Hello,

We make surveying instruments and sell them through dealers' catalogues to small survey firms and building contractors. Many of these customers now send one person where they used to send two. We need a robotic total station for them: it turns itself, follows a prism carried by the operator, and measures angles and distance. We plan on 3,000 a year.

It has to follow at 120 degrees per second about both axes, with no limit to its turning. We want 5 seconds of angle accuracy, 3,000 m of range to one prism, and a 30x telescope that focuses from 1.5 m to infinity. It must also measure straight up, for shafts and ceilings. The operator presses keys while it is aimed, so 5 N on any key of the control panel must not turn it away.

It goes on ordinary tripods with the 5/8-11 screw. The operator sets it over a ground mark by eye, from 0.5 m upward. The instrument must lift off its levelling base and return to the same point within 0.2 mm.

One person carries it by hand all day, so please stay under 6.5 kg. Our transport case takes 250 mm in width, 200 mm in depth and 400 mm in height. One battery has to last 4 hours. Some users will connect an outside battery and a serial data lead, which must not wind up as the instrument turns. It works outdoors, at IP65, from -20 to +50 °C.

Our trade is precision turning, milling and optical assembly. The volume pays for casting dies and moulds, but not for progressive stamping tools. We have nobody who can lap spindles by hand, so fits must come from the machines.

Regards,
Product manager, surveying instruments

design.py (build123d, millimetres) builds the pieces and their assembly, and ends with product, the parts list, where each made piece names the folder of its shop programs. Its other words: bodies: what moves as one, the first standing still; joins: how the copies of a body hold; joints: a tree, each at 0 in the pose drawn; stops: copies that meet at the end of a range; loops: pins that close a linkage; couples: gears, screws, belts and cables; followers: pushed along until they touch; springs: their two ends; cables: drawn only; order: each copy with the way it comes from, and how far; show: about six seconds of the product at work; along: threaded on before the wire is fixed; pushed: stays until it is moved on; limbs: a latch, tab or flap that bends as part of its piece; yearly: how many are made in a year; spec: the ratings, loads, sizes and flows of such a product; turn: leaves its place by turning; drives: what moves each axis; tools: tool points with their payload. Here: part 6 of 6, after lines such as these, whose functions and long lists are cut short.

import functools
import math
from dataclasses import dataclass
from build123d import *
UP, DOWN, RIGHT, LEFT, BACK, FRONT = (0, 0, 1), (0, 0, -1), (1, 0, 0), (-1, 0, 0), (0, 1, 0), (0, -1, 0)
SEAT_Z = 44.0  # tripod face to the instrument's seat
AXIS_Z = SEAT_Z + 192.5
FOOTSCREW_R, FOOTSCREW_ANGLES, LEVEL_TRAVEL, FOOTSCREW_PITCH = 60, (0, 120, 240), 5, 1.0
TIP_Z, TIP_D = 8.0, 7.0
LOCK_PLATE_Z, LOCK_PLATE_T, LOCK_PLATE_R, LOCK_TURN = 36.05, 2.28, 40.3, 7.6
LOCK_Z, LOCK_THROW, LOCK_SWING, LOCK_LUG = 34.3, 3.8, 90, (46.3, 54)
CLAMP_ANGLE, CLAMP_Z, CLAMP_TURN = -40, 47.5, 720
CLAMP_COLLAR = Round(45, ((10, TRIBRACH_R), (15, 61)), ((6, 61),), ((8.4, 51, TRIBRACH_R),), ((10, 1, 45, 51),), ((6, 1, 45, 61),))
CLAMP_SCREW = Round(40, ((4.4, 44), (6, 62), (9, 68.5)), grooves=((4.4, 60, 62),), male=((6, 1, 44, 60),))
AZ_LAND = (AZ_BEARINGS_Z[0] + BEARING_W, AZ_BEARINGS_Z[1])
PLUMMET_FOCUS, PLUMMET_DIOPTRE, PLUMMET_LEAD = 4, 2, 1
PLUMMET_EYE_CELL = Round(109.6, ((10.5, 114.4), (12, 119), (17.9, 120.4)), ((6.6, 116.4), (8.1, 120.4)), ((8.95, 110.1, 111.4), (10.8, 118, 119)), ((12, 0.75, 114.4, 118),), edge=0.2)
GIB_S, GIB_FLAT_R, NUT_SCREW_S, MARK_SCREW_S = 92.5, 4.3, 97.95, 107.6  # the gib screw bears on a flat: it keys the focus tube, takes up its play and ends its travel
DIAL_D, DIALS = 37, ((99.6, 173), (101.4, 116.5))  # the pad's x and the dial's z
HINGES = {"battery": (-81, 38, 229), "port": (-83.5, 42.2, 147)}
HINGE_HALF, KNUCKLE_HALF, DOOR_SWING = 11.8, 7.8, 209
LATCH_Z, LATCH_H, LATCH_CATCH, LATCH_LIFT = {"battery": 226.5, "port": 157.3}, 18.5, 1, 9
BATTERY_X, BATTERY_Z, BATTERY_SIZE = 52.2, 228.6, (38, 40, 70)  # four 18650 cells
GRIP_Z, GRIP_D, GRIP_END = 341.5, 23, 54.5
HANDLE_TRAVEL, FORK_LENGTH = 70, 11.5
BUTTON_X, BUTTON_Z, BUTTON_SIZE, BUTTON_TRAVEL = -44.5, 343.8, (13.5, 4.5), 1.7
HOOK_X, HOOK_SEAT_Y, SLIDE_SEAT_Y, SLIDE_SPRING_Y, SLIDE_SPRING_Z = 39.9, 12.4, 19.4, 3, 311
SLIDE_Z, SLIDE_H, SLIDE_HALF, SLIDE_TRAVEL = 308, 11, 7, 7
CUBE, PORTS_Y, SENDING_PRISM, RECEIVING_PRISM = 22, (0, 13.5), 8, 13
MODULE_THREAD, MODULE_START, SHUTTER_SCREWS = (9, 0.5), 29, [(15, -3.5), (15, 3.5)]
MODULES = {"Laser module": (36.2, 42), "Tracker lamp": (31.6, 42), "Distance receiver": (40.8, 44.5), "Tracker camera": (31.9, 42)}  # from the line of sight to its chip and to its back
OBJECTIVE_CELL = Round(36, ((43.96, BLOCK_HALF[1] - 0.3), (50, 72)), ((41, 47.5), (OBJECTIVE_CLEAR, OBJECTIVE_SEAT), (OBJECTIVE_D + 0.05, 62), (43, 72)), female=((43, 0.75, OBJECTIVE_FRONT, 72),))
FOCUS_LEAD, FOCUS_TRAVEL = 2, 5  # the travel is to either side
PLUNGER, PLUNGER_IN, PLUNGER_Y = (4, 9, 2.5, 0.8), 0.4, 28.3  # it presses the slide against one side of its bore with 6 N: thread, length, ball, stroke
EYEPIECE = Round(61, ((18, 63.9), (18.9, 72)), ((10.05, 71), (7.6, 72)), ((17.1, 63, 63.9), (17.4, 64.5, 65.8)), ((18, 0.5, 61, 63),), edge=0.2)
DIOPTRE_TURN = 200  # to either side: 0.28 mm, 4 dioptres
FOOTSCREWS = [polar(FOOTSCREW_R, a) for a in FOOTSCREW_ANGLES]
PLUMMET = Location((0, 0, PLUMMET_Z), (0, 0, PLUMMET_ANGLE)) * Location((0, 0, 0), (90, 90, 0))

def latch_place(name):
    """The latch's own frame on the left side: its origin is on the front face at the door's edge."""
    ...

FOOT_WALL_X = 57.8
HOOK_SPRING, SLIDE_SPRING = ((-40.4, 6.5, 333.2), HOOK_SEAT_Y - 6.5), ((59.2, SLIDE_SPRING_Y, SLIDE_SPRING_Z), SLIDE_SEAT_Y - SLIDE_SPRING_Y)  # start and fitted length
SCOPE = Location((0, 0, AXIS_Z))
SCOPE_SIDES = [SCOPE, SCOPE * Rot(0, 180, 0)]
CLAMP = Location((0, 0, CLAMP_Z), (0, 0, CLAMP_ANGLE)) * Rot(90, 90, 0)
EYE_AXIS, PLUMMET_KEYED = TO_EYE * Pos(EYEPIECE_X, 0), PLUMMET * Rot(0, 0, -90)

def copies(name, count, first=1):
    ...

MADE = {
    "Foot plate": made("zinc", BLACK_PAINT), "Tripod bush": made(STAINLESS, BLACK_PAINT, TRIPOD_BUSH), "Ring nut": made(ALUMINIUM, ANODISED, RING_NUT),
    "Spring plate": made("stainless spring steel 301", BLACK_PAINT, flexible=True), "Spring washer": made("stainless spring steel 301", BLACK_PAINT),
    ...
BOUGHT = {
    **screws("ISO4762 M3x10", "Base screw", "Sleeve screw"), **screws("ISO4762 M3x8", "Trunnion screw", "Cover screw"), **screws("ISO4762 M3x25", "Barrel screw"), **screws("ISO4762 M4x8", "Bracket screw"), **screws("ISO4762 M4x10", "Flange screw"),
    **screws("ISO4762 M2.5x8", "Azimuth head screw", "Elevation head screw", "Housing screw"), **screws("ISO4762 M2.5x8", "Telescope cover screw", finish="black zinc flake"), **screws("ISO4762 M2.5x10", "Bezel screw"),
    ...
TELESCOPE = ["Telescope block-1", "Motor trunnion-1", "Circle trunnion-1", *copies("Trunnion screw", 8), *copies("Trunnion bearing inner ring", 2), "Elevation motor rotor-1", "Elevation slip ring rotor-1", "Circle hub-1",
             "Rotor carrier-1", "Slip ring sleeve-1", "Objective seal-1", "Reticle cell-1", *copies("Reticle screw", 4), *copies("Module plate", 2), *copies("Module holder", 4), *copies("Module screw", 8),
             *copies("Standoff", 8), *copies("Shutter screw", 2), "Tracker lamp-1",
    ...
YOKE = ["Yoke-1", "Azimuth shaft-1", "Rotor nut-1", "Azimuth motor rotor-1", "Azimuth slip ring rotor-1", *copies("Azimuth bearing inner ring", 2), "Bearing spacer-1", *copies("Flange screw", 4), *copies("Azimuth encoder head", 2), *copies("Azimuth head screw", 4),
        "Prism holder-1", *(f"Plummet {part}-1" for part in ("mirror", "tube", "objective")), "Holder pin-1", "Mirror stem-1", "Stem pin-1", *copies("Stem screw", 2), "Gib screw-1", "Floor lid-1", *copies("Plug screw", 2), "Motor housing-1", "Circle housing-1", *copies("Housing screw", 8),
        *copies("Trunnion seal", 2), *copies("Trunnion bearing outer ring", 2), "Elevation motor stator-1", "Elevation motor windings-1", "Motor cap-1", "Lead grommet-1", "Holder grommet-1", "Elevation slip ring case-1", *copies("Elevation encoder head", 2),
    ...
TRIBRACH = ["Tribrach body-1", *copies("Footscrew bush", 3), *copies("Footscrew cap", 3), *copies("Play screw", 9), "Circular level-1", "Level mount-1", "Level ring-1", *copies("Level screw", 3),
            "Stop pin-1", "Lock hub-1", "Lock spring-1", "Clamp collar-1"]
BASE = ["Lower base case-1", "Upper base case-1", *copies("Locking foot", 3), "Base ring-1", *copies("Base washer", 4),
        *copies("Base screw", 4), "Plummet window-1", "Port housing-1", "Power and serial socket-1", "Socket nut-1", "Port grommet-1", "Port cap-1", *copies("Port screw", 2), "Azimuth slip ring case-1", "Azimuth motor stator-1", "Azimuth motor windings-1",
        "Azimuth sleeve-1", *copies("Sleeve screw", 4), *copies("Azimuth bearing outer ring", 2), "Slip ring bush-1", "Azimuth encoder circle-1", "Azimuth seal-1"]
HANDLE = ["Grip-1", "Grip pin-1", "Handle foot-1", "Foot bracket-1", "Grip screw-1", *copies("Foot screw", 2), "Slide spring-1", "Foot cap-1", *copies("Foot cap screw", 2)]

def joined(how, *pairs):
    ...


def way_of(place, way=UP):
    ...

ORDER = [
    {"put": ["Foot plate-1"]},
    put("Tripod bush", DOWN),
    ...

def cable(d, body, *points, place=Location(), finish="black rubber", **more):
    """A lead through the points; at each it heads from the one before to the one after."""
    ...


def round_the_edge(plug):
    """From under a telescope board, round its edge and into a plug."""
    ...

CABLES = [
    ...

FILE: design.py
    *(cable(1, "telescope", (0, -4.5, 40), (0, -12, 40), *round_the_edge(plug), place=side) for plug, side in zip(("laser", "receiver"), SCOPE_SIDES)),
    *(cable(1, "telescope", (4.5, PORTS_Y[1], 40), (8, PORTS_Y[1] - 0.5, 40), (11, 8, 40), *round_the_edge(plug), place=side) for plug, side in zip(("lamp", "camera"), SCOPE_SIDES)),
    cable(0.5, "telescope", (*SHUTTER_SCREWS[1], 20), (*SHUTTER_SCREWS[1], -27), (*SHUTTER_SCREWS[1], -35), (11, 1.5, -40), (4.5, 0, -40.5), place=SCOPE, finish="white rubber"),  # reference fibre, from the shutter to the receiver
]

TIPS = [[x, y, TIP_Z] for x, y in FOOTSCREWS]
LEVEL_TURN = 360 * LEVEL_TRAVEL / FOOTSCREW_PITCH


def hinge(name, on, point, axis, **more):
    return {"name": name, "type": "hinge", "on": on, "moves": name, "at": list(point), "axis": list(axis), **more}


def slide(name, on, point, axis, travel, **more):
    return {**hinge(name, on, point, axis, range=travel, **more), "type": "slide"}


def screw(name, on, place, shape, turn):
    """A turned piece that is set on its own male thread."""
    return {**hinge(name, on, place.position, way_of(place), range=turn, pitch=shape.male[0][1]), "type": "screw"}


def stops(joint, *ends):
    return [{"joint": joint, "at": where, "between": [f"{a}-1", f"{b}-1"]} for where, a, b in ends]


FOCUS_TURN = 360 * FOCUS_TRAVEL / FOCUS_LEAD
product = {
    "name": "Robotic total station",
    "yearly": 3000,
    "pieces": {**{name: {"folder": name.lower().replace(" ", "_"), **piece} for name, piece in MADE.items()}, **BOUGHT},
    "bodies": {
        "foot plate": ["Foot plate-1", "Tripod bush-1", "Spring plate-1", "Spring washer-1", "Ring nut-1"],
        **{f"footscrew {k}": [f"Footscrew-{k}", f"Footscrew sleeve-{k}", f"Footscrew knob-{k}"] for k in (1, 2, 3)},
        "tribrach": TRIBRACH, "lock knob": ["Lock cam-1", "Lock pin-1", "Lock friction ring-1", "Lock knob-1", "Lock knob screw-1"], "lock plate": ["Lock plate-1"], "clamp screw": ["Clamp screw-1", "Clamp knob-1"],
        "base": BASE, "yoke": YOKE, "telescope": TELESCOPE,
        "focus ring": ["Focus sleeve-1", *copies("Focus seal", 2), "Focus ring-1"], "focus slide": ["Focus slide-1", "Focusing lens-1", "Focus nut-1", "Focus pin-1"],
        "eyepiece": ["Eyepiece-1", "Eyepiece seal-1", "Eyepiece ring-1", "Eye lens-1"],
        "plummet ring": ["Plummet nut-1", *copies("Plummet nut screw", 2), "Plummet ring-1"], "plummet eyepiece": ["Plummet eye cell-1", "Plummet eye seal-1", "Plummet eye lens-1", "Plummet eyepiece-1"],
        "plummet mark": ["Plummet focus tube-1", "Plummet seal-1", "Plummet mark cell-1", "Plummet reticle-1", *copies("Plummet mark screw", 4)],
        **{f"jog dial {k}": [f"Jog dial-{k}", f"Dial screw-{k}", f"Jog encoder shaft-{k}"] for k in (1, 2)},
        "battery": ["Battery-1"], "battery door": ["Battery door-1", "Door latch-1"], "port door": ["Port door-1", "Door latch-2"],
        "handle": HANDLE, "grip hook": ["Grip hook-1", "Release button-1"], "handle slide": ["Handle slide-1"],
    },
    # Every fixed thread in metal goes in with thread lock, which also seals those that pass through a wall; none goes where it could wet a plastic.
    # glue: retaining compound only between metals; two-part epoxy wherever ASA or another plastic is bonded; flexible epoxy, 0.1 thick, under the prisms; optical cement on other glass;
    # peelable neutral silicone on the floor lid, the plummet tube, the port housing, the USB sockets, the grommets and the keys; their own adhesive on the foam pieces and the lip seals.
    "joins": [
        *joined("press", *((f"Footscrew knob-{k}", f"Footscrew-{k}") for k in (1, 2, 3)), *((bush, "Tribrach body") for bush in copies("Footscrew bush", 3)),
                ("Lock pin", "Lock cam"), ("Stop pin", "Tribrach body"), ("Holder pin", "Yoke"), *((pin, "Yoke") for pin in copies("Tilt sensor pin", 2) + copies("Head pin", 8)), ("Clamp knob", "Clamp screw"),
                ("Stem pin", "Prism holder"), *((pin, "Telescope block") for pin in copies("Plate pin", 4)), ("Focus pin", "Focus nut"), ("Trunnion bearing outer ring-2", "Circle housing"),
                *((outer, "Azimuth sleeve") for outer in copies("Azimuth bearing outer ring", 2)), ("Key mat", "Bezel"),
                ("Slip ring bush", "Lower base case"), ("Slip ring bush", "Azimuth slip ring case"), ("Slip ring sleeve", "Motor trunnion"), ("Slip ring sleeve", "Elevation slip ring rotor")),
        *joined("press", ("Port cap", "Power and serial socket")),  # the rubber cap is only pushed on, and is pulled off by hand
        # The knurled inserts are melted in with a hot tip, not pressed cold
        *joined("press", *((insert, "Panel case") for insert in copies("Panel insert", 6) + copies("Board insert", 4)), *((insert, "Bezel") for insert in copies("Board insert", 9, 5))),
        *joined("glue", ("Circular level", "Level mount"), ("Plummet window", "Lower base case"), ("Port housing", "Lower base case"), ("Azimuth slip ring rotor", "Azimuth shaft"),
                ("Azimuth motor stator", "Upper base case"), ("Azimuth motor rotor", "Rotor nut"), ("Azimuth encoder circle", "Azimuth sleeve"), ("Azimuth seal", "Upper base case"),
                ("Plummet objective", "Plummet tube"), ("Plummet tube", "Yoke"), ("Plummet tube", "Left cover"), ("Plummet reticle", "Plummet mark cell"),
                ("Plummet ring", "Plummet nut"), ("Plummet eyepiece", "Plummet eye cell"), ("Plummet eye lens", "Plummet eye cell"), *((seal, "Focus sleeve") for seal in copies("Focus seal", 2)), ("Plummet mirror", "Mirror stem"), ("Release button", "Grip hook"),
                ("Power key", "Right cover"), ("Power switch", "Right cover"), *((f"Footscrew sleeve-{k}", f"Footscrew-{k}") for k in (1, 2, 3)),
                ("Objective doublet", "Objective cell"), ("Eyepiece ring", "Eyepiece"), *((f"Footscrew cap-{k}", f"Footscrew bush-{k}") for k in (1, 2, 3)),
                ("Floor lid", "Yoke"), ("Trunnion seal-1", "Motor housing"), ("Trunnion seal-2", "Circle housing"), ("Trunnion bearing outer ring-1", "Motor housing"), ("Elevation motor stator", "Motor housing"), ("Elevation motor rotor", "Rotor carrier"),
                ("Elevation encoder circle", "Circle hub"), ("Beam splitter", "Prism carrier"), ("Sending prism", "Sender housing"), ("Objective cell", "Telescope block"),
                ("Guide light", "Telescope block"), ("Focus ring", "Focus sleeve"), ("Focusing lens", "Focus slide"), ("Erecting prism", "End plate"), ("Eyepiece mount", "End plate"), ("Reticle", "Reticle cell"), ("Eye lens", "Eyepiece"),
                *((f"Sight collimator-{k}", f"Sight-{k}") for k in (1, 2)), ("Trigger key", "Right cover"), ("Trigger switch", "Right cover"), ("Battery contacts", "Left cover"), ("USB ports", "Left cover"), ("Antenna", "Left cover"),
                ("Screen tape", "Bezel"), ("Touch screen", "Screen tape"), ("Battery door seal", "Left cover"), ("Port door seal", "Left cover"), ("Beacon receiver", "Tower"),
                ("Port grommet", "Lower base case"), ("Lead grommet", "Motor cap"), ("Beacon grommet", "Yoke"), ("Holder grommet", "Prism holder"), *((pin, "Left cover") for pin in copies("Hinge pin", 2))),
        # Screws that are set and not tightened are locked with a drop of epoxy.
        *joined("glue", *((name, f"Module holder-{k}") for k, name in enumerate(MODULES, 1)), *((pin, "Plummet nut") for pin in copies("Plummet nut screw", 2))),
        *joined("weld", ("Door latch-1", "Battery door"), ("Door latch-2", "Port door")),  # by ultrasound
    ],
    "joints": [
        # Levelling: the first ball tip sits in its cup, the other two follow in theirs as the screws are turned.
        {"name": "footscrew seat", "type": "ball", "on": "foot plate", "moves": "footscrew 1", "at": TIPS[0], "axis": list(UP), "range": {"tilt": [-3, 3], "lean": [-3, 3], "turn": [-LEVEL_TURN, LEVEL_TURN]}},
        *({"name": f"level {k}", "type": "screw", "on": on, "moves": moves, "at": TIPS[k - 1], "axis": list(UP), "pitch": FOOTSCREW_PITCH, "range": [-LEVEL_TURN, LEVEL_TURN]}
          for k, on, moves in ((1, "footscrew 1", "tribrach"), (2, "tribrach", "footscrew 2"), (3, "tribrach", "footscrew 3"))),
        # The ranges of the clamp screw and the eyepieces are those of use: turned further, each comes off its thread
        screw("clamp screw", "tribrach", CLAMP * Pos(0, 0, CLAMP_COLLAR.end), CLAMP_SCREW, [0, CLAMP_TURN]),
        slide("base", "tribrach", (0, 0, SEAT_Z), UP, [0, 30], after={"clamp screw": CLAMP_TURN, "lock knob": LOCK_SWING}, comes_out=True, holds_by="hand"),  # seated, the lock plate keeps it down; unlocked, a hand lifts it out
        {**hinge("azimuth", "base", (0, 0, sum(AZ_LAND) / 2), UP), "moves": "yoke"},
        {**hinge("elevation", "yoke", (0, 0, AXIS_Z), RIGHT), "moves": "telescope"},
        hinge("focus ring", "telescope", (0, -32, AXIS_Z), FRONT, range=[-FOCUS_TURN, FOCUS_TURN]),
        slide("focus slide", "telescope", (0, -PLUNGER_Y, AXIS_Z), FRONT, [-FOCUS_TRAVEL, FOCUS_TRAVEL]),
        screw("eyepiece", "telescope", EYE_AXIS * Pos(0, 0, EYEPIECE.start + 1), EYEPIECE, [-DIOPTRE_TURN, DIOPTRE_TURN]),
        hinge("plummet ring", "yoke", (PLUMMET * Pos(0, 0, NUT_SCREW_S)).position, way_of(PLUMMET), range=[-360 * PLUMMET_FOCUS / PLUMMET_LEAD, 0]),
        slide("plummet mark", "yoke", (PLUMMET * Pos(0, 0, 85)).position, way_of(PLUMMET), [0, PLUMMET_FOCUS]),

        screw("plummet eyepiece", "plummet mark", PLUMMET * Pos(0, 0, 116), PLUMMET_EYE_CELL, [0, 360 * PLUMMET_DIOPTRE / PLUMMET_EYE_CELL.male[0][1]]),
        hinge("lock knob", "tribrach", (-50, 0, LOCK_Z), LEFT, range=[0, LOCK_SWING], holds_by=["Lock friction ring-1", "Tribrach body-1"]),
        hinge("lock plate", "tribrach", (0, 0, LOCK_PLATE_Z + 1), UP, range=[-LOCK_TURN, 0]),
        *(hinge(f"jog dial {k}", "yoke", (x, 0, z), RIGHT) for k, (x, z) in zip((1, 2), DIALS)),
        *(hinge(f"{name} door", "yoke", point, DOWN, range=[0, DOOR_SWING], after={f"{name} latch": LATCH_LIFT}, holds_by=[f"Door latch-{k}", "Left cover-1"]) for k, (name, point) in enumerate(HINGES.items(), 1)),
        slide("battery", "yoke", (-BATTERY_X - 10, 0, BATTERY_Z), LEFT, [0, 45], after={"battery latch": LATCH_LIFT, "battery door": 90}, comes_out=True, holds_by=["Battery door-1", "Battery-1"]),
        slide("grip hook", "yoke", (-HOOK_X - 1, 0, GRIP_Z), BACK, [0, BUTTON_TRAVEL]),
        slide("handle", "yoke", (0, 0, GRIP_Z), RIGHT, [0, HANDLE_TRAVEL], after={"grip hook": BUTTON_TRAVEL, "handle slide": SLIDE_TRAVEL}, comes_out=True, holds_by=["Grip hook-1", "Grip pin-1"]),
        slide("handle slide", "handle", (FOOT_WALL_X, 0, SLIDE_Z), BACK, [0, SLIDE_TRAVEL]),
    ],
    "loops": [{"between": ["foot plate", f"footscrew {k + 1}"], "type": "slot", "at": TIPS[k], "axis": list(UP), "along": list((Vector(TIPS[k]) - Vector(TIPS[0])).normalized())} for k in (1, 2)],
    "couples": [{"follows": "focus slide", "drive": "focus ring", "ratio": -FOCUS_LEAD / 360, "between": ["Focus nut-1", "Focus sleeve-1"]},
                {"follows": "plummet mark", "drive": "plummet ring", "ratio": -PLUMMET_LEAD / 360, "between": ["Plummet focus tube-1", "Plummet nut-1"]}],
    "followers": [{"joint": "lock plate", "between": ["Lock plate-1", "Lock pin-1"], "pushed": True}],
    "limbs": [{"name": f"{name} latch", "of": f"Door latch-{k}", "box": [[-8.6, -4, -10], [6, 4.5, 10]], "at": list((latch_place(name) * Pos(-7.6, 4.5)).position), "axis": list(way_of(latch_place(name), DOWN)), "range": [0, LATCH_LIFT]} for k, name in enumerate(HINGES, 1)],
    "stops": [*stops("lock knob", (0, "Lock knob", "Stop pin"), (LOCK_SWING, "Lock knob", "Stop pin")), *stops("grip hook", (0, "Grip hook", "Tower"), (BUTTON_TRAVEL, "Grip hook", "Tower")), *stops("handle slide", (0, "Handle slide", "Handle foot"), (SLIDE_TRAVEL, "Handle slide", "Handle foot")),
              *stops("handle", (0, "Foot bracket", "Handle stud")), *stops("focus slide", (-FOCUS_TRAVEL, "Focus pin", "Focus barrel"), (FOCUS_TRAVEL, "Focus pin", "Focus barrel")),
              *stops("base", (0, "Lower base case", "Tribrach body")), *stops("plummet mark", (0, "Plummet focus tube", "Gib screw"), (PLUMMET_FOCUS, "Plummet focus tube", "Gib screw"))],
    "springs": [{"copy": f"{name} spring-1", "from": [fixed, list(Vector(start) + Vector(0, length, 0))], "to": [moving, list(start)]}
                for name, fixed, moving, (start, length) in (("Hook", "yoke", "grip hook", HOOK_SPRING), ("Slide", "handle", "handle slide", SLIDE_SPRING))],
    # The bridges' 1.9 A in azimuth and 1.3 A in elevation set these torques, below what the motors bear. Full speed in 0.3 s takes 0.17 N m in azimuth and 0.05 in elevation, drag included.
    "drives": [{"joint": "azimuth", "by": ["Azimuth motor stator-1", "Azimuth motor rotor-1"], "rated": 0.25, "peak": 0.41, "speed": 120},
               {"joint": "elevation", "by": ["Elevation motor stator-1", "Elevation motor rotor-1"], "rated": 0.08, "peak": 0.15, "speed": 120}],
    "tools": [{"on": "Objective cell-1", "at": [0, OBJECTIVE_CELL.end, AXIS_Z], "payload_kg": 0}],
    "cables": CABLES,
    "order": ORDER,
    "show": [{"move": {"azimuth": 150, "elevation": 25}, "seconds": 1.5}, {"move": {"azimuth": 200, "elevation": -10, "focus ring": 270, "jog dial 2": 180}, "seconds": 1},
             {"move": {"azimuth": 20, "elevation": 190, "jog dial 1": 180}, "seconds": 2}, {"move": {"azimuth": 0, "elevation": 0, "focus ring": 0}, "seconds": 1.8}],
    "spec": {"grams": 5800, "size": [None, 172, 355], "volts": 7.2, "watts": 10, "run_hours": 4, "ip": 65, "use": "outdoor", "celsius": [-20, 50]},
}
